**Kick-off memo: gantry flame cutter for plate shops**

Steelwork and plate shops keep asking us for one machine that cuts shapes and also splits plate into strips. Today they crane each plate from one cutter to another. We want a CNC gantry flame cutter that does both, and we expect to build 60 a year. It is a middle-priced machine. The customer's own fitters must be able to put it up and keep it running.

**Cutting**
- Mild steel plate, 6 to 100 mm thick, with parts true to ±1 mm.
- One CNC torch with automatic ignition. Its field is at least 2.8 m across and 3.7 m along the machine.
- Five strip torches, set by hand, as close as 150 mm apart or spread over 2.8 m.
- Traverse moves in both level directions at 12 m/min. The CNC torch moves up and down by at least 150 mm and weighs 5 kg with its hoses.

**Site**
- The cutting bed is already there. Its support bars stand 120 mm above the floor that our machine stands on.
- The machine may take up 5 m by 7 m of floor.
- The customer's hoist lifts 400 kg, so nothing heavier may need lifting in one piece.
- Hot slag, scale and steel dust are everywhere, and the temperature in the shop swings by 20 °C.

**Supplies, all from overhead**
- 220 V single phase, 2 kW at most.
- Cutting oxygen at 7 bar, preheat oxygen at 4 bar and propane at 0.5 bar, on hoses with M16 x 1.5 unions to EN 560. The strip torches together draw about 45 m³/h of cutting oxygen.

**Safety**
- People work on both sides. From either side, one action must stop all motion and shut off all gas, and nothing may restart by itself.
- Leaking gas must not reach the electrics, and neither must dust.

---

## What the plate and the floor fix

A field 2.8 m wide, plus the torch carriage and clearance at both ends, leads to rails 4,000 mm apart. Along the rails, 3.7 m of travel plus a 1.6 m truck and room to stop needs nearly 6 m. I use two 2,997 mm sections a side. Each is exactly 477 rack teeth long, so the teeth run on across the joint.

The moving gantry weighs about 800 kg (estimate). Reaching 12 m/min in 0.2 s is 1 m/s², so it needs 800 N, plus about 80 N of rolling drag.

With bars at 120 mm, plate tops lie 126 to 220 mm above the floor. The CNC torch's tip covers 97 to 297 mm and the strip torches' tips 119 to 239 mm.

## Keeping a four-metre gantry square

| Choice | Taken | Rejected, and why |
|---|---|---|
| Travel drive | A motor on each truck | One motor: 0.1 mm of play in guides 1,524 mm apart becomes 0.26 mm at the far truck, at every reversal |
| Side guidance | Left truck only, by four rollers on the rail head | Both trucks: the beam grows 12e-6 x 4,000 x 20 = 1 mm and would jam |
| Rack mesh | Pinion on a sprung swinging plate | Fixed centres: that 1 mm opens 2 x tan 20° x 1 = 0.7 mm of backlash |
| Beam | Tube 250 x 150 x 8 | Tube 150 x 150 x 8: a third of the stiffness |

Under 400 kg spread along it, the beam (I about 50e6 mm⁴) sags 5wL⁴/384EI = 0.3 mm. A 40 kg carriage at mid-span adds 0.05 mm.

The swinging plate's pivot lies on the rack's pitch line, so the driving force has no lever about it. The spring gives 41 N/mm x 10 mm = 410 N. Levers of 99 and 48 mm make that 846 N at the pinion. The teeth part with tan 20° of the drive force, so the mesh stays tight up to 846 / 0.364 = 2,300 N. Both racks face outward, so the two spring forces cancel through the beam.

## What each axis needs and has

| Axis | Needs | Has |
|---|---|---|
| Travel | 880 N in all | 1,400 N at each of two pinions |
| Traverse | 40 kg x 1 m/s² = 40 N, plus chain drag | 1,400 N |
| Lift | 10 kg, about 100 N | 300 N |

The level axes share one drive unit: a 400 W servo with a spring-applied brake and a 25:1 gearbox. It gives 1.27 N m x 25 x 0.88 / 0.020 m = 1,400 N. That is far too much for the traverse, but one unit means one spare. A speed of 12 m/min needs 95 rpm of the gearbox's 120. At rated drive the pinion loads its shaft with √(1,400² + 846²) = 1,640 N, and the gearbox takes 3,200 N.

## A true guide on a beam that is never milled

The carriage runs on two size 20 profile rails, 204 mm apart. They need flat seats, and a 4,260 mm welded beam is too long for an ordinary mill. I screw bright 25 x 8 bars to the finished beam, jack both into one plane within 0.05 mm, and bed them in 2 mm of epoxy. This costs fitting time instead of long-bed machining.

The carriage's centre of mass lies at most 0.2 m ahead of its rails, which gives 400 N x 0.2 m = 80 N m. That is 390 N on one pair of guide blocks, each rated at 17.8 kN.

## Lifting and lighting the torch

A trapezoidal screw, 16 x 4, moves the torch. Its lead angle is about 5°, just under a greased bronze nut's friction angle of about 6°, so it should hold without a brake; that is to be tested. The slide runs on two 16 mm rods with one long ball bush on each. A 35 mm round ram passes through the bottom, which leaves a small opening for dust. A pilot pipe and a spark electrode light the torch. On the gas valves' shelf, their transformer would stand in any leak. So it sits in a sealed case on top of the lifter's head, 645 mm above the lifter's foot, where the valves end at 566 mm. That costs 0.15 m more high-tension lead.

## Five strip torches on one bar

Each station slides on a 60 x 12 bar behind the beam, held by a clamp screw and a lock screw. A handwheel and rack set the height. The torch's weight turns the shaft with 14.4 N x 9 mm = 0.13 N m. A spring in the hub brakes it with 0.3 N m, so the torch stays put until it is locked.

## Three gases beside live electrics

Fifteen hoses from the cabinet would be heavy to tow. Instead, three trunk hoses feed three manifolds above and behind the beam, and short loops on trolleys go on to the torches. At 7 bar, 45 m³/h shrinks to 1.6 l/s, which runs at 10 m/s in the 14 mm manifold bore.

The electrics have a gasketed room, with filters at its fan and its air outlet; open cable bushes lead from it into the beam. The wall between them and the gas room has no hole. The gas room is open at top and bottom, so propane sinks out. Most cables that leave the cabinet run inside the beam, and no hose does. A drag chain takes cables and hoses to the carriage, on either side of its dividers.

The console and the lifter's head hold electrics too, and vents would let steel dust in. So the console has none: its back presses on a gasket, sealant closes its fascia and the screen's edges, and putty packs the cable bush in its floor. The head's end caps leave up to 1.2 mm to the tube's walls, which silicone fills, and putty packs the cable hole in its floor.

## Making sixty a year

This volume pays for welding jigs but not for casting patterns or press tools.

| Pieces | Material | Process, and what it asks |
|---|---|---|
| Rail beds | S235 channel | Sawn, jig-drilled; levelling screws replace machining |
| Trucks, pedestals | S235 plate, mostly 8 to 20 mm | Laser-cut, welded; axle notches milled first and held by the jig |
| Wheels, axles | C45 | Turned; wheels also hardened on the tread and ground |
| Beam | S235 tube | Sawn, welded, stress-relieved, straightened, then drilled |
| Carriage plate | S235, 12 mm | Laser-cut, drilled, counterbored |
| Lifter frame, slide, torch arm | Aluminium 6061-T6 | Sawn or milled; bores cut in one clamping |
| Strip saddles, stems, holders | S235 | Sawn from stock, machined, welded |
| Cabinet, console | DC01, 2 mm; some S235, 4 mm | Laser-cut, folded |
| Manifolds | Brass C360 | Sawn, tapped, degreased for oxygen |
| Igniter bracket, pilot pipe | Stainless 304 | Laser-cut; bent |
| Wipers | NBR, 6 mm | Laser-cut |

Rails, racks, drives, guides, bearings, torches, valves, regulators and the controller are bought.

## Putting it up and keeping it running

1. Level the beds, join and line up the rails, and fit racks and end stops.
2. Set the trucks on the rails. Each stands on two wheels in line, with its weight about 20 mm off the rail's middle, and can topple, so keep it in the hoist. Adjust the side rollers through the open ends, then fit the end plates and over them, in the same screw holes, four props. These are feet of 8 mm plate, supplied with the machine, that end just above the floor, 300 mm from the rail's middle on both sides. With them it takes about 650 N at the truck's top to topple it, and the hoist can go. A 24 V battery, also supplied, plugs into the motor through the truck's door and opens its brake, so that the truck rolls into line. Neither props nor battery are in the model yet; both must be added before release.
3. Lower the beam, with its strip stations, onto its dowels and fix it with six M16 screws a side. Only then take the props off, and put the end plates' own screws in.
4. Add carriage, lifter, festoon, mast, cabinet and console. Then run cables and hoses, pack the bushes between beam and cabinet, seal the console and the lifter's head, and test for leaks.

A door in each truck gives access to the mesh spring.

## Checked against the brief

The model that follows doesn't yet show a quick way to open the motor brakes without mains. No machine may be delivered before it does.

| Target | Verdict |
|---|---|
| CNC field 2.8 x 3.7 m | Met: about 3.17 x 4.2 m between limit switches |
| Strip torches 150 mm apart, spread over 2.8 m | Met by the slides: 120 mm and 3.15 m; hose lengths to be tested |
| 12 m/min | Met: motors allow 15 |
| 5 kg, 150 mm lift | Met: about 194 mm between switches |
| Bars at 120 mm | Met for both kinds of torch |
| 6 to 100 mm plate, ±1 mm, automatic ignition | To be tested |
| Gas pressures and flow | To be tested; estimated loss 0.4 bar at full flow |
| Supplies from overhead | Met: hose clamps and mains inlet on the mast, gas inlets M16 x 1.5 |
| 220 V, 2 kW | Met at rated load: 1.2 kW of motors and 0.2 kW of controls, about 1.7 kW with losses. Speeding up takes only 920 N x 0.2 m/s = 0.2 kW at the pinions |
| 5 x 7 m | Met: 4.47 x 6.18 m |
| 400 kg lifts | To be tested: beam with strip stations about 370 kg; weigh the first |
| Stop from both sides | Power, gas and restart: met, by two buttons on one two-channel relay with manual reset. Motion: to be tested. Without brakes the gantry could coast 16 J / 80 N = 0.2 m, so all three servos have spring-applied ones that close when the relay drops out. Each truck's brake gives 1.3 N m x 25 / 0.020 m = 1,600 N at its pinion. Two slow 800 kg at 4 m/s², which takes 0.2² / (2 x 4) = 5 mm, after 10 mm if they need 0.05 s to close. Freeing anyone caught when the mains are off: missed. The fitters' battery needs the truck's door off, which is too slow. A fixed battery, a hold-to-run button within reach and a circuit that can wake neither the lifter nor the contactor have to be worked out |
| Gas and dust kept from electrics | To be tested at the cabinet, the console, the lifter's head and the ignition transformer. The open bushes between beam and cabinet give both a way in, so they have to be packed too. Console and head are sealed all round and have no vents, so how warm the controller and the lifter's board run is to be tested too |
| Hot slag, scale and dust on moving parts | To be tested: wipers clean the track and guide rails, but racks, drag chain and hoses have no shields in the model. Where slag reaches them, shields must be added |
| Middle price | Not costed |

Weak spots that stay open:
- The drives can peak at 2,800 N, but the mesh yields above 2,300 N. Only a collision should reach that, and the drives' force limit must come down below it.
- The CNC torch's height is set by keys; nothing follows a warped plate. Whether that will do is a question for the buyer.
- The strip torches cut 576 mm behind the CNC torch, so both kinds reach only a shared 3.6 m of plate. The buyer has yet to say whether both need 3.7 m; that would take 0.07 m more rail.
- The torch tip hangs about 550 mm below bushes 70 mm long, so any play shows eightfold. At 0.13 mm it would use up the whole ±1 mm, so the play has to be worked out, and the slide and its bushes lengthened if it is too much.
- Once the beam is on, a travel drive must come out through the truck's door. With its brake it is 300 mm long, and the opening is 330 x 183 mm. That needs trying on the first machine; if the drive sticks, the opening must grow.

design.py (build123d, millimetres) builds the pieces and their assembly, and ends with product, the parts list, where each made piece names the folder of its shop programs. Part 1 of 5:

FILE: design.py
"""CNC gantry flame cutter with one torch lifter and five strip torches. x runs along the beam, y along the rails."""

import functools
import math

from build123d import *


# ---------------------------------------------------------------- sizes
CLEAR = {3: 3.4, 4: 4.5, 5: 5.5, 6: 6.6, 8: 9, 10: 11, 12: 13.5, 16: 17.5}  # clearance holes, ISO 273
PITCH = {3: 0.5, 4: 0.7, 5: 0.8, 6: 1, 8: 1.25, 10: 1.5, 12: 1.75, 16: 2}  # coarse threads
LEAD_IN, PRESS = 0.5, 0.02  # PRESS: the interference of a ground N7 bearing seat
CLINCH_HOLE, WELD_NUT_HOLE = 5.4, 15  # self-clinching nuts M4; weld nuts DIN 929 M12
CABLE_HOLE, BUSH_HOLE = 50, 40  # cable ways

# Racks and pinions: module 2, 20 degrees
MODULE, PINION_TEETH, RACK_SIDE = 2, 20, 20
TOOTH, PINION_R, PRESSURE = math.pi * MODULE, MODULE * PINION_TEETH / 2, math.radians(20)

# Track: origin on the floor under the middle of a rail line, +x outward
GAUGE, TRACK_Y = 4000, -340
RAIL_TEETH = 477  # a rail section is a whole number of rack teeth long
RAIL_L = RAIL_TEETH * TOOTH
RAIL_H, RAIL_HEAD, RAIL_FOOT, RAIL_WEB, RAIL_TOE = 107, 50, 92, 11, 9  # 24 kg/m light rail, head machined
BED_W, BED_H, BED_T, BED_L = 160, 60, 8, 3090  # a bed to each rail section
CLAMP_X, CLAMP_YS, CLAMP_W, CLAMP_H = 58, (80, 500, 1300, 2100, 2900), 50, 25
CLAMP_TOE, CLAMP_HEEL, PUSH_AT, PUSH_L = 12, 12, (17, 5.5), 35  # the push screws line the rail up, 3 mm either way
ANCHOR_YS, ANCHOR_HOLE = (250, 1050, 1850, 2650), 14  # for the foundation's M12 anchors
JACKS, JACK_L = [(s * CLAMP_X, y + 60) for s in (-1, 1) for y in ANCHOR_YS], 80  # they level the bed on the foundation's plates, against the anchors
SPLICE_W, SPLICE_L, SPLICE_T = 140, 260, 12  # ties the two beds of a line together
FISH_Z, FISH_YS, FISH_T, FISH_H = 33, (-120, -40, 40, 120), 8, 22
RACK_Z, SEAT_T, RACK_HOLE = 56, 16, 7.5  # z over the rail's foot; the wide holes let the rack be set true
RACK_YS = [(k - 3.5) * 390 for k in range(8)]
RACK_BACK = RAIL_WEB / 2 + SEAT_T
PINION_X = RACK_BACK + RACK_SIDE - MODULE + PINION_R
STOP_T, STOP_BEND, STOP_H, STOP_BOLTS, BUFFER_Z, BUFFER_H = 12, 21, 168, [(-CLAMP_X, 46), (CLAMP_X, 46)], 145, 30
DOG_Y, DOG_Z, DOG_T, DOG_BOLTS = 2294, 35, 6, (-25, 25)

# Truck: origin on its underside over the rail's centre line, +x outward
TRUCK_Y, TRUCK_Z, TRUCK_L, TRUCK_H, TRUCK_T = 100, 130, 1600, 250, 8
TRUCK_IN, TRUCK_OUT = -100, 150
TRUCK_MID, ROOF = (TRUCK_IN + TRUCK_OUT) / 2, TRUCK_H - TRUCK_T
RAIL_TOP = BED_H + RAIL_H - TRUCK_Z
RIB_T, RIB_Y, END_T = 10, 215, 4
END_SCREWS = [(TRUCK_MID + s * 105, z) for s in (-1, 1) for z in (20, 228)]
WIPER_T, WIPER_SLEEVE, WIPER_KEEPER_T, WIPER_SCREWS = 6, 5, 2, [(-36, 47), (36, 47)]  # the sleeves limit the squeeze to 17%
DOOR_L, DOOR_H, DOOR_Z, DOOR_DEEP, DOOR_T = 400, 210, 118, 20, 2
DOOR_SCREWS = [(y, DOOR_Z + z) for y in (-180, 180) for z in (-85, 85)]
WHEEL_D, WHEEL_W, WHEEL_Y = 140, 60, 610
WHEEL_Z = RAIL_TOP + WHEEL_D / 2
AXLE_D, AXLE_L, AXLE_FLATS, CHEEK_X, CHEEK_T = 25, 126, 19, 50, 20
HORN_W, HORN_DROP = AXLE_D + 0.04, 4  # the notch that locates an axle
WHEEL_BEARING = (25, 52, 15)  # 6205
ROLLER_D, ROLLER_W, ROLLER_Y, ROLLER_BOLT_Y, ROLLER_Z, ROLLER_T = 47, 24, 152, 92, 40, 20  # from the wheel
ROLLER_X = (RAIL_HEAD + ROLLER_D) / 2 - 0.02  # the eccentrics are set to a light nip
SHELF_T, SWITCH_HOLE, SWITCH_AT = 12, 12.5, [(110, -150), (110, 150)]
SWITCH_OUT, SWITCH_GAP = 10, 2  # half the switches' reach, set by their two nuts
PED_W, PED_BASE, PED_TOP, PED_H, PED_T = 210, 690, 460, 195, 20
PED_BOLTS = [(TRUCK_MID + x, y) for x in (-75, -25, 25) for y in (-205, 205)]
PED_DOWELS = [(TRUCK_MID + 75, -205), (TRUCK_MID + 75, 205)]
HATCH = (-35, 118, 140)  # the drive is lowered through it
STAND_Y, STAND_D, STAND_T, STAND_FLANGE = 600, 76, 8, 160  # the console's post, over the rail
COLLAR_D, COLLAR_T, COLLAR_L = 88.9, 6.35, 70  # tube 3 1/2 x 1/4 inch, which slips over the post

# Drive unit: origin on the pinion's axis at the plate it lies on, +x away from the rack
# The pivot lies on the rack's pitch line, so the driving force has no arm about it and only the teeth's parting force works against the spring.
SWING_T, PIVOT, SLOT_PIN, SWING_LIFT = 9.9, (-PINION_R, -48), (42, 18), 1.5
GEAR_D, GEAR_L, GEAR_PILOT, GEAR_NOSE, GEAR_PCD, SHAFT_D = 60, 92, 40, 16, 52, 16  # the nose brings the outer bearing to 18 mm from the middle of the teeth
MOTOR_SIDE, MOTOR_L = 60, 155  # with its brake
PINION_TOP, PINION_FACE, PINION_END, PINION_HOLE = -7, -13, -35, 56
# The spring gives 41 N/mm x 10 mm, or 840 N at the pinion: the mesh stays tight up to 2,300 N of drive, and yields only in a collision.
SPRING_Y, SPRING_Z, SPRING_D, SPRING_WIRE, SPRING_COILS, SPRING_L, SPRING_FREE = 51, 26, 24, 4, 8, 52, 62
LUG_W, LUG_T, LUG_H, ANCHOR_X, ANCHOR_T = 30, 10, 42, -18, 16
ANCHOR_SCREWS = [(ANCHOR_X, SPRING_Y - 8), (ANCHOR_X, SPRING_Y + 8)]
SHOULDER_L = 10  # ISO 7379 allows 0.25 more; the plate is faced to run under the shortest

# Beam: origin at its centre
BEAM_L, BEAM_W, BEAM_H, BEAM_T, BEAM_R, BEAM_Z = 4260, 150, 250, 8, 16, 740
FACE, TOP = -BEAM_W / 2, BEAM_H / 2
COVER_T, COVER_SCREWS, INNER_RIB_X = 3, [(y, z) for y in (-52, 52) for z in (-102, 102)], 1885
GUIDE_L, GUIDE_Z, GUIDE_SEAT_T, GUIDE_SEAT_H, BEDDING_T = 3740, 102, 8, 25, 2
GUIDE_FOOT = FACE - BEDDING_T - GUIDE_SEAT_T
GUIDE_XS = [(k - 31) * 60 for k in range(63)]  # size 20 profile rail: M5 every 60
SEAT_SCREW_XS, SEAT_JACK_XS = ([x + step for x in GUIDE_XS[::4]] for step in (20, 38))  # pull and push screws under the rail
GUIDE_W, GUIDE_H, GUIDE_SINK, BLOCK_H, BLOCK_HOLES = 20, 17.5, 8.5, 30, [(x, y) for x in (-18, 18) for y in (-16, 16)]
CROSS_TEETH, CROSS_RACK_Z, CROSS_RACK_XS = 595, 78, [(k - 7) * 260 for k in range(15)]  # z: the rack's back
CARRIAGE_X, TRAVERSE = -585, (-1480, 1740)
STRIKER_L, STRIKER_Z, STRIKER_SCREWS, STOP_BLOCK_L, PAD_H = 100, -60, (-35, 35), 30, 15
CHAIN_Y, CHAIN_W, CHAIN_H, CHAIN_R, CHAIN_LINK, TRAY_T = -28, 72, 40, 100, 45, 3
CHAIN_FIXED, CHAIN_BEND, CHAIN_MOVING, CHAIN_EXIT = -50, -1355, -825, (70, -38)
CHAIN_SCREWS = (-20, 20)
CLIP_XS, CLIP_Y, CLIP_ZS, CLIP_SCREW_Y = (-1400, -960, -520, -80), 26, (15, 29, 43), 20  # the carriage's hoses lie in the open, behind the chain
FAR_STOP_AT, FAR_STOP_SIDE, FAR_STOP_H, FAR_STOP_SCREWS = (1990, 40), 68, 53, [(-26, -26), (26, 26)]  # second stop button, behind the beam
ARM_XS, ARM_Z, ARM_W, ARM_H, ARM_L, ARM_PORTS = (-2096, -1760), -45, 60, 140, 435, (-30, 30)
ARM_FLANGE_W, ARM_FLANGE_T, DOUBLER_T, ARM_BOLTS = 84, 10, 8, [(x, z) for x in (-17, 17) for z in (-57, 57)]

# Carriage: origin on the beam's centre line, over the plate's middle
PLATE_W, PLATE_T, PLATE_LOW, PLATE_HIGH, BLOCK_X = 214, SHELF_T, -157, 150, 68
PLATE_BACK = GUIDE_FOOT - BLOCK_H
PLATE_FRONT = PLATE_BACK - PLATE_T
CROSS_DRIVE = (-130, CROSS_RACK_Z - RACK_SIDE + MODULE - PINION_R)
CROSS_SWITCH_AT = [(-88, -62), (88, -62)]

# Lifter: origin at the foot of its back plate's rear face
LIFT_Z, LIFT_W, LIFT_D, LIFT_H, BACK_T, SKIN_T = 580, 125, 135, 505, 12, 2
LIFT_BOLTS = [(x, z) for x in (-26, 26) for z in (70, 260)]
END_BLOCK_T, TOP_BLOCK_Z, BLOCK_SCREW_X, SKIN_SCREW_YS = 25, 305, 50, (-75, -115)
ROD_D, ROD_AT, ROD_FOOT = 16, [(-41, -45), (41, -45)], 10
SCREW_AT, SCREW_D, LEAD, SCREW_BEARING = (0, -48), 16, 4, (10, 26, 8)  # Tr 16 x 4 in 6000 bearings
RAM_AT, RAM_D, RAM_SPIGOT = (0, -97), 35, 25
SLIDE_Z, SLIDE_T, BUSH_D, BUSH_L, RING_T, LIFT_RANGE = 100, 50, 28, 70, 5, (-60, 140)
NUT_D, NUT_FLANGE, NUT_T, NUT_PCD = 24, 44, 8, 34
KEEPER_T, PILLAR, PILLAR_L, MOUNT_T, MOUNT_SIDE, LIFT_MOTOR_PCD = 2, 20, 45, 4, 54, 28
LIFT_SWITCH_ZS, LIFT_SWITCH_SCREWS, LIFT_CABLE_AT = (43, 287), [(14, -5), (14, 5)], (-33, -20)
SLIDE_BACK = -23  # 1 mm from the limit switches, which reach 2 mm on aluminium
HEAD_W, HEAD_H, HEAD_T, HEAD_FRONT, HEAD_REAR, HEAD_SCREWS, KEY_HOLE = 120, 140, 3, -205, 60, (-30, 30), 10
CAP_T, CAP_SCREW_Y, CAP_SCREW_ZS, DRIVER_HOLES = 2, 13, (-40, 40), [(x, z) for x in (-30, 30) for z in (-35, 35)]
DRIVER_SIZE, LIFTER_PLUGS = (70, 80), {"lead": (0, -32), "motor": (0, 32), "low limit": (-27, 18), "high limit": (27, 18), "keys": (27, -18)}
TORCH_Y, TORCH_Z, TORCH_D, TORCH_ARM_Z, TORCH_ARM_T, TORCH_ARM_W = -226, -423, 32, -190, 35, 50
TORCH_PORTS, GAS_THREAD, GAS_BORE = [(-22, 0), (0, -14), (22, 0)], 16, 10  # EN 560, M16 x 1.5: right-handed for oxygen, left-handed for fuel
IGNITER_Z, IGNITER_T, PILOT_X, PILOT_D, SPARK_X, SPARK_Z = 94, 8, 85, 8, 33, 10  # from the torch's tip; the electrode ends in the jet, 4 mm before the pipe's mouth
IGNITION_AT, IGNITION_SIZE, IGNITION_SCREWS = (0, -60), (70, 40, 28), [(-42, 0), (42, 0)]  # on top of the lifter's head, above the gas valves
VALVE_SHELF_T, VALVE_SHELF_BOLTS, VALVE_XS, VALVE_Y = 4, [(-35, 440), (35, 440)], [-205 + 36 * k for k in range(4)], 40
VALVE_BOX, VALVE_BOX_H, VALVE_BOX_SCREWS = (-227, -67, 0, 137), 122, [(-187, -20), (-115, -20)]
BRANCH_AT, BRANCH_SCREWS = (sum(VALVE_XS[2:]) / 2, 122), [(-8, 0), (8, 0)]

# Strip stations
STRIP_XS, STEM_SIDE, STEM_T, STEM_LOW, STEM_HIGH = (667, 972, 1244, 1500, 1747), 60, 3, 297, 860
BAR_ENDS, BAR_Z, BAR_H, BAR_T, WEB_H, WEB_T = (-1420, 1880), 70, 60, 12, 25, 15
BAR_XS, BAR_STOP_X, BAR_STOP_Z = [(k - 5) * 320 for k in range(11)], 1638, 20
SADDLE_L, SADDLE_H, SADDLE_T, SADDLE_GAP, SADDLE_PLAY = 120, 100, 35, 7, 0.3
SADDLE_LOCK_AT, SADDLE_LOCK_L = (-47, -12), 80
STEM_Y = BEAM_W / 2 + SADDLE_GAP + SADDLE_T + STEM_SIDE / 2
HOLDER_Z, HOLDER_W, HOLDER_H, HOLDER_FRONT, HOLDER_REAR = 363, 50, 56, -46, 26
STRIP_D, STRIP_TIP, STRIP_RANGE, STRIP_TEETH, STRIP_PINION_Y, STRIP_SHAFT = 30, -184, (-60, 60), 18, -28, 12
HANDWHEEL_D, HANDWHEEL_W = 44, 32
# A spring in the handwheel's hub presses with 130 N and brakes the shaft with 0.3 N m, twice what the torch's weight turns it with
DRAG_D, DRAG_WIRE, DRAG_COILS, DRAG_L, DRAG_FREE, DRAG_WASHER_T = 18, 2, 3, 15, 25, 2.5

# Festoon and mast
POST_XS, POST_Y, POST_D, POST_FOOT_T, POST_BOLTS, POST_ARM_T = (-1233, 293, 1624), 56, 40, 8, [(-38, -16), (38, -16)], 5  # 26 mm behind the carriage, for fingers
# Manifolds and hoses hang behind the posts, over the strip stations and 100 mm clear of the carriage's path; the track lies over its hoses, not before the posts
FESTOON_ENDS, FESTOON_Y, FESTOON_TOP, FESTOON_SIDE, FESTOON_ROOF, FESTOON_LIP = (-1545, 1905), 140, 1490, 34, 9, 3
FESTOON_STOPS = (FESTOON_ENDS[0] + 20, FESTOON_ENDS[1] - 20)
TROLLEY_XS, HANGER_X, TROLLEY_L, TROLLEY_WHEEL, HOSE_Z, HANGER_Z = (210, 410, 620, 855, 1080), -1110, 56, 21, 1385, 1320
MANIFOLD_X, MANIFOLD_L, MANIFOLD_D, MANIFOLD_BORE, MANIFOLD_YS = -1035, 595, 24, 14, (32, 68, 104)  # y: behind the track
OUTLET_XS, COMB_XS, COMB_H, COMB_T, COMB_BOLTS = [225 + 55 * k for k in range(5)], (-935, -530), 18, 20, (0, 50, 86, 128)  # a bolt on either side of each tube
HOSE_D, TRUNK_D, HOSE_SAGS = 13, 19, [(-365, 1065), (-210, 1055), (-70, 1110), (-45, 1125), (245, 1105)]  # bores 8 and 12.5; x, z of the lowest points
LINE_VALVE_L, LINE_VALVE_SIDE, NIPPLE_L, TAIL_L, TAPER_GAP = 56, 32, 8, 28, 1.5
MAST_X, MAST_SIDE, MAST_L, MAST_TIP, MAST_LEAN, MAST_FOOT_T = -1975, 80, 700, 250, 8, 10
MAST_BOLTS = [(x, y) for x in (-55, 55) for y in (-40, 40)]
MAST_CAP_T, TOW_Z, TOW_PAD_T, TOW_CLAMP_T = 8, 170, 12, 35  # clamps behind the mast tow the supply hoses and the mains lead

# Console: origin under its floor, on the post's axis
CONSOLE_W, CONSOLE_Z, CONSOLE_TURN, SHEET_T, FLOOR_T = 456, 620, 20, 2, 4
LIP, KNEE, BROW, CONSOLE_BACK = (-250, 62), (-100, 135), (30, 510), 240
CONSOLE_SEAL_X, CONSOLE_SEAL_ZS, CONSOLE_SIDE_ZS, CONSOLE_RIM = 212, (17, 493), (176, 334), 28  # the gasket's middle line, and the rim that it lies on
CONSOLE_BOLTS, CONSOLE_SCREWS = [(x, y) for x in (-60, 60) for y in (-60, 60)], [(x, z) for x in (-CONSOLE_SEAL_X, -71, 71, CONSOLE_SEAL_X) for z in CONSOLE_SEAL_ZS]
CONSOLE_BACK_SCREWS = [*CONSOLE_SCREWS, *[(x, z) for x in (-CONSOLE_SEAL_X, CONSOLE_SEAL_X) for z in CONSOLE_SIDE_ZS]]
FASCIA, FASCIA_T, FASCIA_SCREWS = (424, 370), 3, [(x, y) for x in (-202, 202) for y in (-175, 175)]
CNC_X, CNC_SIZE, CNC_SCREWS = -42, (290, 310, 70), [(x, y) for x in (-135, 135) for y in (-60, 147)]
SCREEN_Y, SCREEN, KEYPAD_Y, HEIGHT_KEYS_X = 55, (232, 176), -115, 162
BUTTON_AT, BUTTON_HOLE, DESK_T = [(-95, 0), (5, 0), (110, 5)], 22.3, 1.5  # IEC 60947-5-1, 22 mm
STRIP_SCREWS = [(-70, 150), (70, 150)]  # terminal strip

# Cabinet: origin at the foot of its front face
# The electrics have a welded, gasketed room of their own. The gas room over and beside it is open at top and bottom, and no hole joins the two.
CABINET_X, CABINET_Z, CABINET_W, CABINET_D, CABINET_H, FRAME_T = -1985, 615, 570, 200, 740, 4
GAS_XS, GAUGE_Z, REGULATOR_Z, PARTITION_X, PARTITION_Z = (-145, 15, 175), 505, 660, 168, 420
SEAL_XS, SEAL_ZS, SEAL_W, SEAL_T, SEAL_GAP = (-273, 172), (11, 424), 17, 6, 4  # the gasket's middle line; sleeves limit its squeeze to 33%
CABINET_SCREWS = [(SEAL_XS[0] + i * (SEAL_XS[1] - SEAL_XS[0]) / 3, SEAL_ZS[0] + j * (SEAL_ZS[1] - SEAL_ZS[0]) / 3) for i in range(4) for j in range(4) if {i, j} & {0, 3}]
GAS_COVER_SCREWS = [(-273, 460), (-273, 729), (-65, 729), (95, 729), (273, 729), (273, 380), (273, 11)]
REGULATOR_L, REGULATOR_PORT, BRANCH_L, BRANCH_STEP, HOSE_PORTS = 98, (-30, -76), 32, 30, [(62, 110), (135, 110)]
PANEL_Y, PANEL_T, PANEL_STUDS = 12, 4, [(-243, 36), (145, 36), (-198, 399), (-76, 399), (150, 270), (-60, 180)]
SERVO_XS, SERVO_Z, SUPPLY_AT, FILTER_AT, DIN_AT = (-228, -168, -108), 300, (40, 337), (-222, 100), (50, 85)
RELAY_AT, RELAY_SIZE, RELAY_HOLES = (45, 210), (160, 100), [*[(x, y) for x in (-75, 75) for y in (-45, 45)], (0, -29), (0, 29)]
RELAY_PLUGS = {"supply": (-64, -41), "console": (-53, -41), "safety relay": (-36.5, -41), "outputs": (-1, -41), "inputs": (44.5, -41), "contactor": (73, -22), "fan": (73, -8),
               "master valves": (-64, 41), "torch valves": (-45, 41), "strip valves": (-22.5, 41), "lifter": (4, 41), "travel limits": (32.5, 41), "traverse limits": (53, 41)}
DIN_XS, MAIN_SWITCH_AT = (-65, -23.5, 11.5, 53), (130, 170)
FAN_AT, FAN_HOLES = (120, 330), [(y, z) for y in (-35.75, 35.75) for z in (-35.75, 35.75)]  # 80 mm fan
FAN_BORE, AIR_OUT_AT, GRILLE_T, MAT_D, MAT_T = 76, (-20, 90), 10, 82, 5  # dust filters in the side and the back

X, Y, Z = Vector(1, 0, 0), Vector(0, 1, 0), Vector(0, 0, 1)
CUT = Mode.SUBTRACT


# ---------------------------------------------------------------- features
def outline(corners):
    """A sketch through (x, y) or (x, y, corner radius)."""
    with BuildSketch() as sketch:
        Polygon(*[c[:2] for c in corners], align=None)
        for x, y, radius in (c for c in corners if len(c) == 3):
            fillet(sketch.vertices().sort_by_distance((x, y))[0], radius)
    return sketch.sketch


def panel(xs, ys, radius=0):
    """A rectangle between its edges."""
    return outline([(x, y, radius) if radius else (x, y) for x, y in ((xs[0], ys[0]), (xs[1], ys[0]), (xs[1], ys[1]), (xs[0], ys[1]))])


def both(size, middle=0):
    return middle - size / 2, middle + size / 2


def mirrored(half):
    """The corners of a section that is symmetric about x = 0, from those of its right half."""
    return [*half, *[(-c[0], *c[1:]) for c in reversed(half)]]


def folded(line, thickness, radius):
    """The section of a bent sheet: line follows one face, and the metal lies to its left."""
    points = [Vector(*p) for p in line]
    lefts = [Z.cross((b - a).normalized()) for a, b in zip(points, points[1:])]
    near, far = [], []
    for p, a, b in zip(points, [lefts[0], *lefts], [*lefts, lefts[-1]]):
        q, turn = p + (a + b) * (thickness / (1 + a.dot(b))), a.cross(b).Z
        radii = () if abs(turn) < 1e-9 else (radius + thickness, radius) if turn > 0 else (radius, radius + thickness)
        near.append((p.X, p.Y, *radii[:1]))
        far.append((q.X, q.Y, *radii[1:]))
    return outline(near + far[::-1])


def push(sketch, axis, span, mode=Mode.ADD):
    """Extrudes a sketch along X (drawn in y, z), Y (drawn in x, z) or Z, over span."""
    plane = Plane.YZ if axis == X else Plane.XZ if axis == Y else Plane.XY
    extrude(Pos(axis * span[0]) * plane.location * sketch, amount=span[1] - span[0], dir=axis, mode=mode)


def block(xs, ys, zs, mode=Mode.ADD):
    with Locations((xs[0], ys[0], zs[0])):
        Box(xs[1] - xs[0], ys[1] - ys[0], zs[1] - zs[0], align=(Align.MIN,) * 3, mode=mode)


def facing(points, way):
    """A place at each point, with its z axis along way."""
    return [Plane(origin=p, z_dir=way).location for p in points]


def boss(d, points, way, length, mode=Mode.ADD):
    with Locations(*facing(points, way)):
        Cylinder(d / 2, length, align=(Align.CENTER, Align.CENTER, Align.MIN), mode=mode)


def holes(d, points, way, depth):
    """Holes that start at the points. A tapped hole is drawn at its thread's diameter."""
    boss(d, points, way, depth, CUT)


def sunk_holes(thread, points, way, depth):
    """Clearance holes for ISO 10642 countersunk screws."""
    with Locations(*facing(points, -way)):
        CounterSinkHole(CLEAR[thread] / 2, 1.12 * thread, depth, counter_sink_angle=90)


def bores(d, points, way, depth):
    """Reamed or bored holes with a lead-in."""
    holes(d, points, way, depth)
    with Locations(*facing(points, way)):
        Cone(d / 2 + LEAD_IN, d / 2, LEAD_IN, align=(Align.CENTER, Align.CENTER, Align.MIN), mode=CUT)


def cap_holes(thread, points, way, depth, sink):
    """Counterbored holes for ISO 4762 cap screws."""
    with Locations(*facing(points, -way)):
        CounterBoreHole(CLEAR[thread] / 2, {5: 5, 6: 5.5}[thread], sink, depth)


def turned(profile, axis=Axis.Z):
    """Revolves (radius, z) about z."""
    revolve(Plane.XZ.location * outline(profile), axis)


def hexagon(across):
    with BuildSketch() as sketch:
        RegularPolygon(across / 2, 6, major_radius=False)
    return sketch.sketch


def on_circle(d, count=4, start=45, centre=(0, 0)):
    turns = [math.radians(start + k * 360 / count) for k in range(count)]
    return [(centre[0] + d / 2 * math.cos(a), centre[1] + d / 2 * math.sin(a)) for a in turns]


def at_z(points, z):
    return [(x, y, z) for x, y in points]


def at_y(points, y):
    return [(x, y, z) for x, z in points]


def at_x(points, x):
    return [(x, y, z) for y, z in points]


def shifted(points, by):
    return [tuple(a + b for a, b in zip(p, by)) for p in points]


def gear_outline(module, teeth, backlash):
    """Involute teeth, the first on +x."""
    pitch, tip, root = module * teeth / 2, module * (teeth / 2 + 1), module * (teeth / 2 - 1.25)
    base = pitch * math.cos(PRESSURE)
    involute = lambda a: math.tan(a) - a
    half = lambda r: (math.pi * module / 2 - backlash) / (2 * pitch) + involute(PRESSURE) - involute(math.acos(min(base / r, 1)))
    polar = lambda r, a: (r * math.cos(a), r * math.sin(a))
    radii, step = [base + (tip - base) * (k / 4) ** 1.5 for k in range(5)], 2 * math.pi / teeth
    with BuildSketch() as sketch:
        with BuildLine():
            for a in (k * step for k in range(teeth)):
                for side in (-1, 1):
                    Line(polar(root, a + side * half(base)), polar(base, a + side * half(base)))
                    Spline(*[polar(r, a + side * half(r)) for r in radii])
                ThreePointArc(polar(tip, a - half(tip)), polar(tip, a), polar(tip, a + half(tip)))
                ThreePointArc(polar(root, a + half(base)), polar(root, a + step / 2), polar(root, a + step - half(base)))
        make_face()
    return sketch.sketch


def rack_outline(module, teeth, height):
    """A rack along y with its back on x = 0; it ends in the middle of a gap."""
    pitch, lean = math.pi * module, math.tan(PRESSURE)
    tip, root, end = pitch / 4 - module * lean, pitch / 4 + 1.25 * module * lean, teeth * pitch / 2
    floor = height - 2.25 * module
    flanks = [(x, (k + 0.5) * pitch - end + y) for k in range(teeth) for x, y in ((floor, -root), (height, -tip), (height, tip), (floor, root))]
    return outline([(0, -end), (floor, -end), *flanks, (floor, end), (0, end)])


def box_tube(xs, ys, wall, radius, axis, span):
    push(panel(xs, ys, radius), axis, span)
    push(panel((xs[0] + wall, xs[1] - wall), (ys[0] + wall, ys[1] - wall), radius - wall), axis, span, CUT)


def hose_tail(points, way, length=20, d=9, bore=5):
    """Barbs for hose of 8 mm bore."""
    boss(d, points, way, length)
    holes(bore, [Vector(p) + way * length for p in points], -way, length)


def trunk_tail(points, way):
    """Barbs for hose of 12.5 mm bore."""
    hose_tail(points, way, TAIL_L, 13.5, GAS_BORE)


def left_hand_mark(across, z):
    """The notch in the corners of a hexagon that has a left-hand thread."""
    revolve(Plane.XZ.location * panel((across / 2 + 0.2, across), both(1.5, z)), Axis.Z, mode=CUT)


# ---------------------------------------------------------------- standard parts
def shank(d, length, top=0):
    lead = min(0.12 * d, 0.6) if d < 8 else 0.1 * d
    return [(0, -length), (d / 2 - lead, -length), (d / 2, lead - length), (d / 2, top)]


def hex_body(across, span):
    """A hexagon with its corners turned off at both ends."""
    corner, edge = across / math.sqrt(3) + 0.01, 0.062 * across
    turned([(0, span[0]), (across / 2, span[0]), (corner, span[0] + edge), (corner, span[1] - edge), (across / 2, span[1]), (0, span[1])])
    push(hexagon(across), Z, span, Mode.INTERSECT)


@functools.cache
def make_cap_screw(d, length):
    head, key = {3: (5.5, 2.5), 4: (7, 3), 5: (8.5, 4), 6: (10, 5), 8: (13, 6), 10: (16, 8), 16: (24, 14)}[d]
    with BuildPart() as screw:
        turned([*shank(d, length), (head / 2, 0), (head / 2, 0.9 * d), (0.45 * head, d), (0, d)])
        push(hexagon(key), Z, (0.45 * d, d), CUT)
    return screw.part


@functools.cache
def make_button_screw(d, length):
    head, key, high = *{4: (7.6, 2.5), 5: (9.5, 3), 6: (10.5, 4)}[d], 0.55 * d
    with BuildPart() as screw:
        turned([*shank(d, length), (head / 2, 0), (head / 2, 0.15 * high), (0.45 * head, 0.4 * high), (0.62 * key, high), (0, high)])
        push(hexagon(key), Z, (0.4 * high, high), CUT)
    return screw.part


@functools.cache
def make_sunk_screw(d, length):
    with BuildPart() as screw:
        turned([*shank(d, length, -0.62 * d), (1.12 * d, 0), (0, 0)])
        push(hexagon({3: 2, 4: 2.5, 5: 3, 6: 4, 8: 5}[d]), Z, (-0.44 * d, 0), CUT)
    return screw.part


@functools.cache
def make_bolt(d, length):
    across, high = {8: (13, 5.3), 10: (16, 6.4), 12: (18, 7.5)}[d]
    with BuildPart() as bolt:
        hex_body(across, (0, high))
        turned([*shank(d, length), (0, 0)])
    return bolt.part


@functools.cache
def make_set_screw(d, length):
    with BuildPart() as screw:
        turned([*shank(d, length), (0, 0)])
        push(hexagon(d / 2), Z, (-0.39 * length, 0), CUT)
    return screw.part


@functools.cache
def make_nut(d, across, high):
    with BuildPart() as nut:
        hex_body(across, (0, high))
        holes(d, [(0, 0, 0)], Z, high)
    return nut.part


@functools.cache
def make_ring(bore, outside, high):
    """A washer, spacer, bearing ring or spring's envelope."""
    with BuildPart() as ring:
        turned([(bore / 2, 0), (outside / 2, 0), (outside / 2, high), (bore / 2, high)])
    return ring.part


def make_inner_ring(bore, outside, width):
    return make_ring(bore, bore + 0.32 * (outside - bore), width)


def make_outer_ring(bore, outside, width):
    return make_ring(bore + 0.32 * (outside - bore) + 0.6, outside, width)


@functools.cache
def make_circlip(groove, outside, thickness):
    """DIN 471."""
    with BuildPart() as clip:
        add(make_ring(groove, outside, thickness))
        block((0, outside), (-1.5, 1.5), (0, thickness), CUT)
    return clip.part


def make_dowel(d, length):
    with BuildPart() as pin:
        boss(d, [(0, 0, 0)], Z, length)
        chamfer(pin.edges().filter_by(GeomType.CIRCLE), 0.1 * d)
    return pin.part


@functools.cache
def make_standoff(d, across, length, stud):
    with BuildPart() as standoff:
        push(hexagon(across), Z, (0, length))
        turned([*shank(d, stud), (0, 0)])
        holes(d, [(0, 0, length)], -Z, min(2.5 * d, length - 2))
    return standoff.part


@functools.cache
def make_buffer(d, high, thread, stud):
    with BuildPart() as buffer:
        turned([*shank(thread, stud), (d / 2, 0), (d / 2, high, 2), (0, high)])
    return buffer.part


def make_shoulder_screw():
    """ISO 7379, shoulder 10 x 10, M8."""
    with BuildPart() as screw:
        turned([*shank(8, SHOULDER_L + 13, -SHOULDER_L), (4.98, -SHOULDER_L), (4.98, 0), (8, 0), (8, 6.3), (7.3, 7), (0, 7)])
        push(hexagon(5), Z, (3.5, 7), CUT)
    return screw.part


def make_eye_bolt():
    """DIN 580, M8."""
    with BuildPart() as bolt:
        turned([*shank(8, 13), (10, 0), (10, 2), (7, 6), (0, 6)])
        with Locations(Pos(0, 0, 18.5) * Rot(90, 0, 0)):
            Torus(14, 4)
    return bolt.part


def make_tee_screw(d, length, wide):
    with BuildPart() as screw:
        turned([*shank(d, length), (d, 0), (d, 2 * d), (0, 2 * d)])
        push(panel(both(wide), (1.4 * d, 3 * d), 0.5 * d), Y, both(1.4 * d))
    return screw.part


def make_weld_nut():
    with BuildPart() as nut:
        push(hexagon(19), Z, (0, 8.75))
        boss(WELD_NUT_HOLE - 0.2, [(0, 0, 0)], -Z, 1.25)
        holes(12, [(0, 0, -1.25)], Z, 10)
    return nut.part


@functools.cache
def make_clinch_nut():
    with BuildPart() as nut:
        turned([(2, -0.9), (CLINCH_HOLE / 2, -0.9), (CLINCH_HOLE / 2, 0), (3.95, 0), (3.95, 2), (2, 2)])
    return nut.part


def snap_fingers(hole, wall):
    """A sleeve from z = 0 down, with four barbed fingers that catch behind a wall."""
    r, catch = hole / 2 - 0.1, -wall - 0.2
    turned([(r - 1.2, 0), (r, 0), (r, catch), (r + 0.5, catch), (r - 0.4, catch - 3), (r - 1.2, catch - 3)])
    with Locations((0, 0, catch / 2 - 2)), PolarLocations(r, 4):
        Box(5, 1.5, 3 - catch, mode=CUT)


def make_cable_bush(hole, wall):
    with BuildPart() as bush:
        snap_fingers(hole, wall)
        turned([(hole / 2 - 1.3, 0), (hole / 2 + 3, 0), (hole / 2 + 3, 2), (hole / 2 - 1.3, 2, 1)])
    return bush.part


def make_hole_plug():
    with BuildPart() as plug:
        snap_fingers(KEY_HOLE, HEAD_T)
        turned([(0, 0), (6.5, 0), (6.5, 1.5, 1), (0, 1.5)])
    return plug.part


def make_gland():
    """M16 x 1.5."""
    with BuildPart() as gland:
        hex_body(20, (0, 5))
        turned([*shank(16, 12), (8, 5), (9.5, 5), (9.5, 22, 4), (0, 22)])
        holes(9, [(0, 0, -12)], Z, 34)
    return gland.part


def make_limit_switch():
    """Inductive, M12 x 1; the sensing face is at z = 0."""
    with BuildPart() as switch:
        turned([(0, 0), (5.2, 0), (5.2, 2), (6, 2), (6, 42), (5, 42), (5, 48), (3, 52), (0, 52)])
    return switch.part


# ---------------------------------------------------------------- track
SPLICE_BOLTS = [(s * CLAMP_X, CLAMP_YS[0]) for s in (-1, 1)]
BED_BOLTS = [*[(s * CLAMP_X, y) for s in (-1, 1) for y in CLAMP_YS[1:]], *shifted(STOP_BOLTS, (0, RAIL_L))]


def make_rail_bed():
    with BuildPart() as bed:
        push(outline(mirrored([(BED_W / 2 - BED_T, BED_H - BED_T), (BED_W / 2 - BED_T, 0), (BED_W / 2, 0), (BED_W / 2, BED_H)])), Y, (0, BED_L))
        holes(WELD_NUT_HOLE, at_z(BED_BOLTS, BED_H), -Z, BED_T)
        holes(CLEAR[12], at_z(SPLICE_BOLTS, BED_H), -Z, BED_T)
        holes(12, at_z(JACKS, BED_H), -Z, BED_T)
        holes(ANCHOR_HOLE, [(s * CLAMP_X, y, BED_H) for s in (-1, 1) for y in ANCHOR_YS], -Z, BED_T)
        for s in (-1, 1):
            holes(6, [(s * BED_W / 2, DOG_Y + y, DOG_Z) for y in DOG_BOLTS], X * -s, BED_T)
    return bed.part


def make_rail():
    web, head, foot = RAIL_WEB / 2, RAIL_HEAD / 2, RAIL_FOOT / 2
    with BuildPart() as rail:
        half = [(foot, 0), (foot, RAIL_TOE), (foot - 14, RAIL_TOE), (web, 19, 3), (web, 72, 4), (head, 79), (head, RAIL_H - 2), (head - 2, RAIL_H)]
        push(outline(mirrored(half)), Y, both(RAIL_L))
        holes(RACK_HOLE, [(-web, y, RACK_Z) for y in RACK_YS], X, RAIL_WEB)
        holes(CLEAR[10], [(-web, s * (RAIL_L / 2 - y), FISH_Z) for s in (-1, 1) for y in FISH_YS[2:]], X, RAIL_WEB)
    return rail.part


def make_bed_splice():
    with BuildPart() as splice:
        push(panel(both(SPLICE_W), both(SPLICE_L), 6), Z, (-SPLICE_T, 0))
        holes(12, [(x, s * y, 0) for x, y in SPLICE_BOLTS for s in (-1, 1)], -Z, SPLICE_T)
    return splice.part


CLAMP_XS = (RAIL_FOOT / 2 - CLAMP_TOE - CLAMP_X, BED_W / 2 - CLAMP_X)


def make_rail_clamp():
    """A bridge: it bears only on the rail's foot and on its heel behind the bolt, so half the bolt's force holds the rail down."""
    with BuildPart() as clamp:
        block(CLAMP_XS, both(CLAMP_W), (0, CLAMP_H))
        block((CLAMP_XS[0], CLAMP_HEEL), both(CLAMP_W), (0, RAIL_TOE), CUT)
        holes(CLEAR[12], [(0, 0, 0)], Z, CLAMP_H)
        holes(6, [(CLAMP_XS[1], *PUSH_AT)], -X, CLAMP_XS[1] - CLAMP_HEEL)
    return clamp.part


def make_fishplate():
    with BuildPart() as plate:
        block(both(FISH_T), both(2 * FISH_YS[-1] + 50), both(FISH_H))
        holes(CLEAR[10], [(-FISH_T / 2, y, 0) for y in FISH_YS], X, FISH_T)
    return plate.part


def make_rack_seat():
    with BuildPart() as seat:
        block((0, SEAT_T), both(RAIL_L - 2), both(RACK_SIDE))
        holes(RACK_HOLE, [(0, y, 0) for y in RACK_YS], X, SEAT_T)
    return seat.part


RAIL_RACK_HOLES = [(0, s * RAIL_L / 2 + y, 0) for s in (-1, 1) for y in RACK_YS]


def make_rail_rack():
    """The two matched lengths of a rail line are drawn as one"""
    with BuildPart() as rack:
        push(rack_outline(MODULE, 2 * RAIL_TEETH, RACK_SIDE), Z, both(RACK_SIDE))
        holes(6, RAIL_RACK_HOLES, X, 11)
    return rack.part


def make_end_stop():
    with BuildPart() as stop:
        push(folded([(0, STOP_H), (0, 0), (BED_L - RAIL_L - 2, 0)], STOP_T, STOP_BEND), X, both(BED_W))
        holes(CLEAR[12], at_z(STOP_BOLTS, 0), Z, STOP_T)
        holes(8, [(0, 0, BUFFER_Z)], Y, STOP_T)
    return stop.part


def make_limit_dog():
    top = TRUCK_Z - SWITCH_OUT - SWITCH_GAP - DOG_Z
    with BuildPart() as dog:
        push(folded([(50, top), (0, top), (0, -18)], DOG_T, DOG_T), Y, both(80))
        holes(CLEAR[6], [(0, y, 0) for y in DOG_BOLTS], X, DOG_T)
    return dog.part


# ---------------------------------------------------------------- truck
def make_truck_inner_side():
    with BuildPart() as side:
        push(panel(both(TRUCK_L), (0, ROOF)), X, (0, TRUCK_T))
    return side.part


def make_truck_outer_side():
    with BuildPart() as side:
        push(panel(both(TRUCK_L), (0, ROOF)), X, (-TRUCK_T, 0))
        push(panel(both(DOOR_L - 70), (22, 205), 15), X, (-TRUCK_T, 0), CUT)
        holes(6, at_x(DOOR_SCREWS, 0), -X, TRUCK_T)
    return side.part


def make_truck_deck(master=False):
    with BuildPart() as deck:
        push(panel((TRUCK_IN, TRUCK_OUT), both(TRUCK_L)), Z, (0, TRUCK_T))
        push(panel(HATCH[:2], both(2 * HATCH[2]), 10), Z, (0, TRUCK_T), CUT)
        if master:
            holes(CABLE_HOLE, [(0, STAND_Y, 0)], Z, TRUCK_T)
    return deck.part


def make_master_deck():
    return make_truck_deck(master=True)


def make_truck_rib():
    left, right = TRUCK_IN + TRUCK_T, TRUCK_OUT - TRUCK_T
    with BuildPart() as rib:
        push(outline([(left, 0), (-45, 0), (-45, 60, 6), (45, 60, 6), (45, 0), (right, 0), (right, ROOF), (left, ROOF)]), Y, both(RIB_T))
        push(panel(both(170, TRUCK_MID), (100, 215), 20), Y, both(RIB_T), CUT)
    return rib.part


def make_end_rib():
    """An arch: with the end plate off, spanner and key reach the side rollers' nuts and eccentrics while the truck stands on its rail."""
    left, right, sill = TRUCK_IN + TRUCK_T, TRUCK_OUT - TRUCK_T, ROLLER_Z + 10
    arch = [(-45, 0), (-45, sill, 4), (left + 18, sill, 6), (left + 18, 205, 20), (right - 18, 205, 20), (right - 18, sill, 6), (45, sill, 4), (45, 0)]
    with BuildPart() as rib:
        push(outline([(left, 0), *arch, (right, 0), (right, ROOF), (left, ROOF)]), Y, both(RIB_T))
        holes(6, at_y(END_SCREWS, -RIB_T / 2), Y, RIB_T)
    return rib.part


def make_wheel_cheek(stock=0):
    """Its milled notch locates the axle. A truck's four cheeks are welded in one jig, screwed to its two ground setting bars, so the axles lie level and parallel."""
    seat = AXLE_FLATS / 2
    leg, top = ROLLER_Z + ROLLER_T - WHEEL_Z, ROOF - WHEEL_Z
    with BuildPart() as cheek:
        corners = [(-60, top), (-60, 70), (-30, -HORN_DROP), (45, -HORN_DROP, 10), (ROLLER_BOLT_Y - 20, leg), (ROLLER_BOLT_Y + 20, leg), (ROLLER_BOLT_Y + 20, top)]
        push(outline(corners), X, both(CHEEK_T))
        block(both(CHEEK_T), both(HORN_W - 2 * stock), (-HORN_DROP, seat - stock), CUT)
        holes(10, [(0, 0, seat - stock), (0, ROLLER_BOLT_Y, leg)], Z, 20)
    return cheek.part


def drive_seat(frame, thickness):
    """The holes for a drive unit in the plate that it lies on."""
    point, down = lambda p, z=0: (frame * Pos(*p, z)).position, -frame.z_axis.direction
    holes(PINION_HOLE, [point((0, 0))], down, thickness)
    holes(8, [point(PIVOT), point(SLOT_PIN)], down, thickness)
    sunk_holes(5, [point(p, -thickness) for p in ANCHOR_SCREWS], -down, thickness)


def make_drive_shelf():
    with BuildPart() as shelf:
        push(panel((RAIL_HEAD / 2 + 2, TRUCK_OUT - TRUCK_T), both(2 * RIB_Y - RIB_T)), Z, (0, SHELF_T))
        drive_seat(Pos(PINION_X, 0, SHELF_T), SHELF_T)
        block((0, PINION_X - 20), both(30), (0, SHELF_T), CUT)
        holes(SWITCH_HOLE, at_z(SWITCH_AT, 0), Z, SHELF_T)
    return shelf.part


def make_pedestal_side():
    with BuildPart() as side:
        push(outline(mirrored([(PED_BASE / 2, 0), (PED_TOP / 2, PED_H)])), X, both(TRUCK_T))
    return side.part


PED_LEAN = math.atan2((PED_BASE - PED_TOP) / 2, PED_H)
SLOPE_L = (PED_H - TRUCK_T * math.sin(PED_LEAN)) / math.cos(PED_LEAN)


def make_pedestal_slope():
    with BuildPart() as slope:
        push(panel(both(PED_W - 2 * TRUCK_T), (-SLOPE_L, 0)), Y, (-TRUCK_T, 0))
    return slope.part


def make_pedestal_top():
    with BuildPart() as top:
        push(panel(both(PED_W, TRUCK_MID), both(PED_TOP)), Z, (0, PED_T))
        push(panel((HATCH[0], HATCH[1] - 2), both(2 * HATCH[2]), 12), Z, (0, PED_T), CUT)
        holes(16, at_z(PED_BOLTS, 0), Z, PED_T)
        bores(12, at_z(PED_DOWELS, PED_T), -Z, PED_T)
    return top.part


def make_end_plate():
    notch = RAIL_HEAD / 2 + 3
    with BuildPart() as plate:
        corners = [(TRUCK_IN, 0, 6), (-notch, 0), (-notch, RAIL_TOP + 3, 2), (notch, RAIL_TOP + 3, 2), (notch, 0), (TRUCK_OUT, 0, 6), (TRUCK_OUT, TRUCK_H, 6), (TRUCK_IN, TRUCK_H, 6)]
        push(outline(corners), Y, both(END_T))
        holes(CLEAR[6], at_y(END_SCREWS, -END_T / 2), Y, END_T)
        holes(4, at_y(WIPER_SCREWS, -END_T / 2), Y, END_T)
    return plate.part


def wiper_plate(gap, thickness, hole):
    lip = RAIL_HEAD / 2 + gap
    push(outline(mirrored([(lip, RAIL_TOP + gap), (lip, 22), (46, 22, 3), (46, 58, 3)])), Y, (0, thickness))
    holes(hole, at_y(WIPER_SCREWS, 0), Y, thickness)


def make_wiper():
    """Its lip presses on the rail's head."""
    with BuildPart() as wiper:
        wiper_plate(-0.5, WIPER_T, 6.2)
    return wiper.part


def make_wiper_keeper():
    with BuildPart() as keeper:
        wiper_plate(4, WIPER_KEEPER_T, CLEAR[4])
    return keeper.part


def make_truck_door():
    inside = DOOR_DEEP - DOOR_T
    with BuildPart() as door:
        push(folded([(0, -DOOR_L / 2), (DOOR_DEEP, -DOOR_L / 2), (DOOR_DEEP, DOOR_L / 2), (0, DOOR_L / 2)], DOOR_T, 2), Z, both(DOOR_H - 9))
        push(folded([(0, -DOOR_H / 2), (DOOR_DEEP, -DOOR_H / 2), (DOOR_DEEP, DOOR_H / 2), (0, DOOR_H / 2)], DOOR_T, 2), Y, both(DOOR_L - 9))
        holes(CLEAR[6], at_x(shifted(DOOR_SCREWS, (0, -DOOR_Z)), inside), X, DOOR_T)
    return door.part


def make_wheel():
    bore, r, w = (WHEEL_BEARING[1] - PRESS) / 2, WHEEL_D / 2, WHEEL_W / 2
    shoulder = w - WHEEL_BEARING[2]
    half = [(bore - 3, shoulder), (bore, shoulder), (bore, w - 0.5), (bore + 0.5, w), (r - 2, w), (r, w - 2)]
    with BuildPart() as wheel:
        turned([*half, *[(x, -z) for x, z in reversed(half)]])
    return wheel.part


def make_axle():
    r, end, groove = AXLE_D / 2, AXLE_L / 2, WHEEL_W / 2 + 0.1
    half = [(r, groove), (11.95, groove), (11.95, groove + 1.3), (r, groove + 1.3), (r, end - 1), (r - 1, end), (0, end)]  # DIN 471 groove
    with BuildPart() as axle:
        turned([*half, *[(x, -z) for x, z in reversed(half)]])
        for zs in ((CHEEK_X - CHEEK_T / 2 - 1, end), (-end, CHEEK_T / 2 + 1 - CHEEK_X)):
            block((AXLE_FLATS / 2, r), both(AXLE_D), zs, CUT)
            block((-r, -AXLE_FLATS / 2), both(AXLE_D), zs, CUT)
        holes(CLEAR[10], [(-r, 0, -CHEEK_X), (-r, 0, CHEEK_X)], X, AXLE_D)
    return axle.part


def make_roller_plate():
    with BuildPart() as plate:
        push(panel(both(2 * CHEEK_X + 52), (ROLLER_BOLT_Y - 20, ROLLER_Y + 25), 8), Z, (0, ROLLER_T))
        holes(CLEAR[10], [(s * CHEEK_X, ROLLER_BOLT_Y, 0) for s in (-1, 1)], Z, ROLLER_T)
        bores(24, [(s * ROLLER_X, ROLLER_Y, 0) for s in (-1, 1)], Z, ROLLER_T)
    return plate.part


def make_roller_stud():
    """Cam follower KRE 47: eccentric collar 24, thread M20 x 1.5."""
    with BuildPart() as stud:
        turned([(0, -ROLLER_W - 3), (18, -ROLLER_W - 3), (18, -ROLLER_W - 1.1), (14, -ROLLER_W - 1.1), (14, -0.9), (18, -0.9), (18, 0), (11.99, 0), (11.99, 18), (10, 18), (10, 39.5), (9, 40.5), (0, 40.5)])
        push(hexagon(10), Z, (33, 40.5), CUT)
    return stud.part


def make_console_post():
    with BuildPart() as post:
        add(make_ring(STAND_D - 8, STAND_D, CONSOLE_Z - STAND_T - TRUCK_Z - TRUCK_H))
    return post.part


def make_console_collar():
    return make_ring(COLLAR_D - 2 * COLLAR_T, COLLAR_D, COLLAR_L)


def make_console_flange():
    with BuildPart() as flange:
        push(panel(both(STAND_FLANGE), both(STAND_FLANGE), 15), Z, (-STAND_T, 0))
        holes(CABLE_HOLE, [(0, 0, 0)], -Z, STAND_T)
        holes(8, at_z(CONSOLE_BOLTS, 0), -Z, STAND_T)
    return flange.part


# ---------------------------------------------------------------- drive unit, the same on both trucks and the carriage
def make_swing_plate():
    arm = math.dist(PIVOT, SLOT_PIN)
    start = math.degrees(math.atan2(SLOT_PIN[1] - PIVOT[1], SLOT_PIN[0] - PIVOT[0]))
    sweep = SWING_LIFT - math.degrees(0.5 / arm)
    with BuildPart() as plate:
        far = SPRING_Y + LUG_W / 2
        push(outline([(-30, -61, 8), (12, -61, 8), (55, -10, 8), (55, 36, 8), (22, far, 6), (-5, far, 3), (-5, 30, 6), (-30, 30, 8)]), Z, (0, SWING_T))
        bores(GEAR_PILOT, [(0, 0, SWING_T)], -Z, SWING_T)
        bores(10, [(*PIVOT, SWING_T)], -Z, SWING_T)
        sunk_holes(5, at_z(on_circle(GEAR_PCD), 0), Z, SWING_T)
        with BuildSketch():  # the pinion follows the rack by 1.3 mm either way, and cannot leave its mesh
            SlotArc(CenterArc(PIVOT, arm, start - sweep, 2 * sweep), 11)
        extrude(amount=SWING_T, mode=CUT)
    return plate.part


def make_spring_lug():
    with BuildPart() as lug:
        push(outline(mirrored([(LUG_W / 2, 0), (LUG_W / 2, LUG_H - SWING_T, 8)])), X, (0, LUG_T))
        holes(CLEAR[10], [(0, 0, SPRING_Z - SWING_T)], X, LUG_T)
    return lug.part


def make_spring_anchor():
    with BuildPart() as anchor:
        block(both(ANCHOR_T), both(LUG_W), (0, LUG_H))
        holes(8, [(-ANCHOR_T / 2, 0, SPRING_Z)], X, ANCHOR_T)
        holes(5, at_z(shifted(ANCHOR_SCREWS, (-ANCHOR_X, -SPRING_Y)), 0), Z, 12)
    return anchor.part


def make_mesh_spring():
    return make_ring(SPRING_D - 2 * SPRING_WIRE, SPRING_D, SPRING_L)


def make_gearbox():
    with BuildPart() as gearbox:
        turned([(10.2, -GEAR_NOSE), (GEAR_PILOT / 2 - 1, -GEAR_NOSE), (GEAR_PILOT / 2 - 1, -7), (GEAR_PILOT / 2 - 0.01, -6), (GEAR_PILOT / 2 - 0.01, 0), (GEAR_D / 2, 0), (GEAR_D / 2, 62), (0, 62), (0, 20.2), (10.2, 20.2)])
        push(panel(both(MOTOR_SIDE), both(MOTOR_SIDE), 8), Z, (62, GEAR_L))
        holes(5, at_z(on_circle(GEAR_PCD), 0), Z, 10)
    return gearbox.part


def make_servo_motor():
    side, flat = MOTOR_SIDE / 2, MOTOR_SIDE / 2 - 9
    with BuildPart() as motor:
        push(panel(both(MOTOR_SIDE), both(MOTOR_SIDE), 5), Z, (0, 8))
        push(outline(mirrored([(flat, -side), (side, -flat), (side, flat), (flat, side)])), Z, (8, MOTOR_L - 30))
        push(panel(both(MOTOR_SIDE - 3), both(MOTOR_SIDE - 3), 10), Z, (MOTOR_L - 30, MOTOR_L))  # encoder
        boss(16, [(0, -side + 2, 70), (0, -side + 2, MOTOR_L - 15)], -Y, 16)  # keyed sockets for power and encoder
    return motor.part


KEY_W, KEY_SPAN = 5, (PINION_END + 4, PINION_TOP - 2)  # DIN 6885, 5 x 5

def make_gearbox_shaft():
    with BuildPart() as shaft:
        turned([(0, PINION_END + 1), (7.5, PINION_END + 1), (SHAFT_D / 2, PINION_END + 1.5), (SHAFT_D / 2, PINION_TOP), (10, PINION_TOP), (10, SWING_T + 20), (0, SWING_T + 20)])
        block((5, SHAFT_D / 2 + 2), both(KEY_W), KEY_SPAN)
        holes(6, [(0, 0, PINION_END + 1)], Z, 16)
    return shaft.part


def make_pinion():
    with BuildPart() as pinion:
        push(gear_outline(MODULE, PINION_TEETH, 0.15), Z, (PINION_END, PINION_FACE))
        boss(30, [(0, 0, PINION_FACE)], Z, PINION_TOP - PINION_FACE)
        holes(SHAFT_D + 0.02, [(0, 0, PINION_END)], Z, PINION_TOP - PINION_END)
        block((0, SHAFT_D / 2 + 2.3), both(KEY_W + 0.02), (PINION_END, PINION_TOP), CUT)
    return pinion.part


# ---------------------------------------------------------------- beam
TRUCKS = [Pos(-GAUGE / 2, TRUCK_Y, TRUCK_Z) * Rot(0, 0, 180), Pos(GAUGE / 2, TRUCK_Y, TRUCK_Z)]
FOOT_PORT_X = GAUGE / 2 + 10


def make_beam():
    with BuildPart() as beam:
        box_tube(both(BEAM_W), both(BEAM_H), BEAM_T, BEAM_R, X, both(BEAM_L))
        holes(CABLE_HOLE, [(-FOOT_PORT_X, 0, -TOP), (FOOT_PORT_X, 0, -TOP)], Z, BEAM_T)
        holes(CABLE_HOLE, [(MAST_X, 0, TOP)], -Z, BEAM_T)
        holes(BUSH_HOLE, [(*CHAIN_EXIT, TOP)], -Z, BEAM_T)
        holes(BUSH_HOLE, [(ARM_XS[0], -FACE, ARM_Z + z) for z in ARM_PORTS], -Y, BEAM_T)
        holes(6, [(x, FACE, s * GUIDE_Z) for x in SEAT_SCREW_XS for s in (-1, 1)], Y, BEAM_T)
        holes(6, [(x, CLIP_Y + CLIP_SCREW_Y, TOP) for x in CLIP_XS], -Z, BEAM_T)
        holes(4, at_y(shifted(FAR_STOP_SCREWS, FAR_STOP_AT), -FACE), -Y, BEAM_T)
        holes(14, at_y([FAR_STOP_AT], -FACE), -Y, BEAM_T)
        holes(8, at_z(shifted(MAST_BOLTS, (MAST_X, 0)), TOP), -Z, BEAM_T)
        holes(8, [p for x in POST_XS for p in at_z(shifted(POST_BOLTS, (x, POST_Y)), TOP)], -Z, BEAM_T)
        holes(6, [(CHAIN_FIXED - 20, CHAIN_Y + y, TOP) for y in CHAIN_SCREWS], -Z, BEAM_T)
    return beam.part


def make_beam_foot():
    with BuildPart() as foot:
        push(panel(both(PED_W, TRUCK_MID), both(PED_TOP), 4), Z, (0, PED_T))
        holes(CLEAR[16], at_z(PED_BOLTS, 0), Z, PED_T)
        holes(12.02, at_z(PED_DOWELS, 0), Z, PED_T)
        holes(CABLE_HOLE + 10, [(FOOT_PORT_X - GAUGE / 2, -TRUCK_Y, 0)], Z, PED_T)
    return foot.part


def make_beam_rib():
    with BuildPart() as rib:
        push(panel(both(BEAM_W - 2 * BEAM_T), both(BEAM_H - 2 * BEAM_T), BEAM_R - BEAM_T + 2), X, both(RIB_T))
        push(panel(both(100), both(170), 20), X, both(RIB_T), CUT)
        holes(6, at_x(COVER_SCREWS, -RIB_T / 2), X, RIB_T)
    return rib.part


def make_beam_cover():
    with BuildPart() as cover:
        push(panel(both(BEAM_W), both(BEAM_H), BEAM_R), X, both(COVER_T))
        holes(CLEAR[6], at_x(COVER_SCREWS, -COVER_T / 2), X, COVER_T)
    return cover.part


def make_guide_seat():
    """Bright flat bar, screwed to the welded, stress-relieved and straightened beam. Both seats are jacked into one plane, within 0.05,
    against a straightedge that bridges them, and bedded in epoxy: the beam is too long for the mill"""
    with BuildPart() as seat:
        block(both(GUIDE_L), (-GUIDE_SEAT_T, 0), both(GUIDE_SEAT_H))
        holes(5, [(x, 0, 0) for x in GUIDE_XS], -Y, GUIDE_SEAT_T)
        holes(6, [(x, 0, 0) for x in SEAT_JACK_XS], -Y, GUIDE_SEAT_T)
        sunk_holes(6, [(x, -GUIDE_SEAT_T, 0) for x in SEAT_SCREW_XS], Y, GUIDE_SEAT_T)
    return seat.part


def make_seat_bedding():
    """As cured; it takes up what bow and twist the beam has left."""
    with BuildPart() as bedding:
        block(both(GUIDE_L), (0, BEDDING_T), both(GUIDE_SEAT_H))
        holes(CLEAR[6], [(x, 0, 0) for x in (*SEAT_SCREW_XS, *SEAT_JACK_XS)], Y, BEDDING_T)
    return bedding.part


def guide_section(play):
    w, waist, h = GUIDE_W / 2 + play, 7.3 + play, GUIDE_H
    return outline(mirrored([(w, -play), (w, 0.45 * h), (waist, 0.58 * h), (waist, 0.68 * h), (w, 0.8 * h), (w, 0.95 * h + play), (w - 0.05 * h, h + play)]))


def make_guide_rail():
    with BuildPart() as rail:
        push(guide_section(0), X, both(GUIDE_L))
        with Locations(*[(x, 0, GUIDE_H) for x in GUIDE_XS]):
            CounterBoreHole(3, 4.75, GUIDE_SINK, GUIDE_H)
    return rail.part


def make_guide_block():
    with BuildPart() as carriage:
        block(both(50.5), both(44), (4.6, BLOCK_H))
        block(both(77.5), both(42.6), (4.6, BLOCK_H - 1.3))  # end caps with wipers
        push(guide_section(0.15), X, both(77.5), CUT)
        holes(5, at_z(BLOCK_HOLES, BLOCK_H), -Z, 6)
    return carriage.part


def make_cross_rack_seat():
    with BuildPart() as seat:
        block(both(GUIDE_L), (-SEAT_T, 0), both(SEAT_T))
        holes(5, [(x, -SEAT_T, 0) for x in CROSS_RACK_XS], Y, SEAT_T)
    return seat.part


def make_cross_rack():
    with BuildPart() as rack:
        push(rack_outline(MODULE, CROSS_TEETH, RACK_SIDE), Z, (0, RACK_SIDE))
        cap_holes(5, [(SEAT_T / 2, y, RACK_SIDE) for y in CROSS_RACK_XS], -Z, RACK_SIDE, 6)
    return rack.part


def make_stop_block():
    with BuildPart() as stop:
        block((0, STOP_BLOCK_L), (PLATE_BACK + SWITCH_OUT + SWITCH_GAP - FACE, 0), both(25))
        holes(6, [(0, -15, 0)], X, 15)
    return stop.part
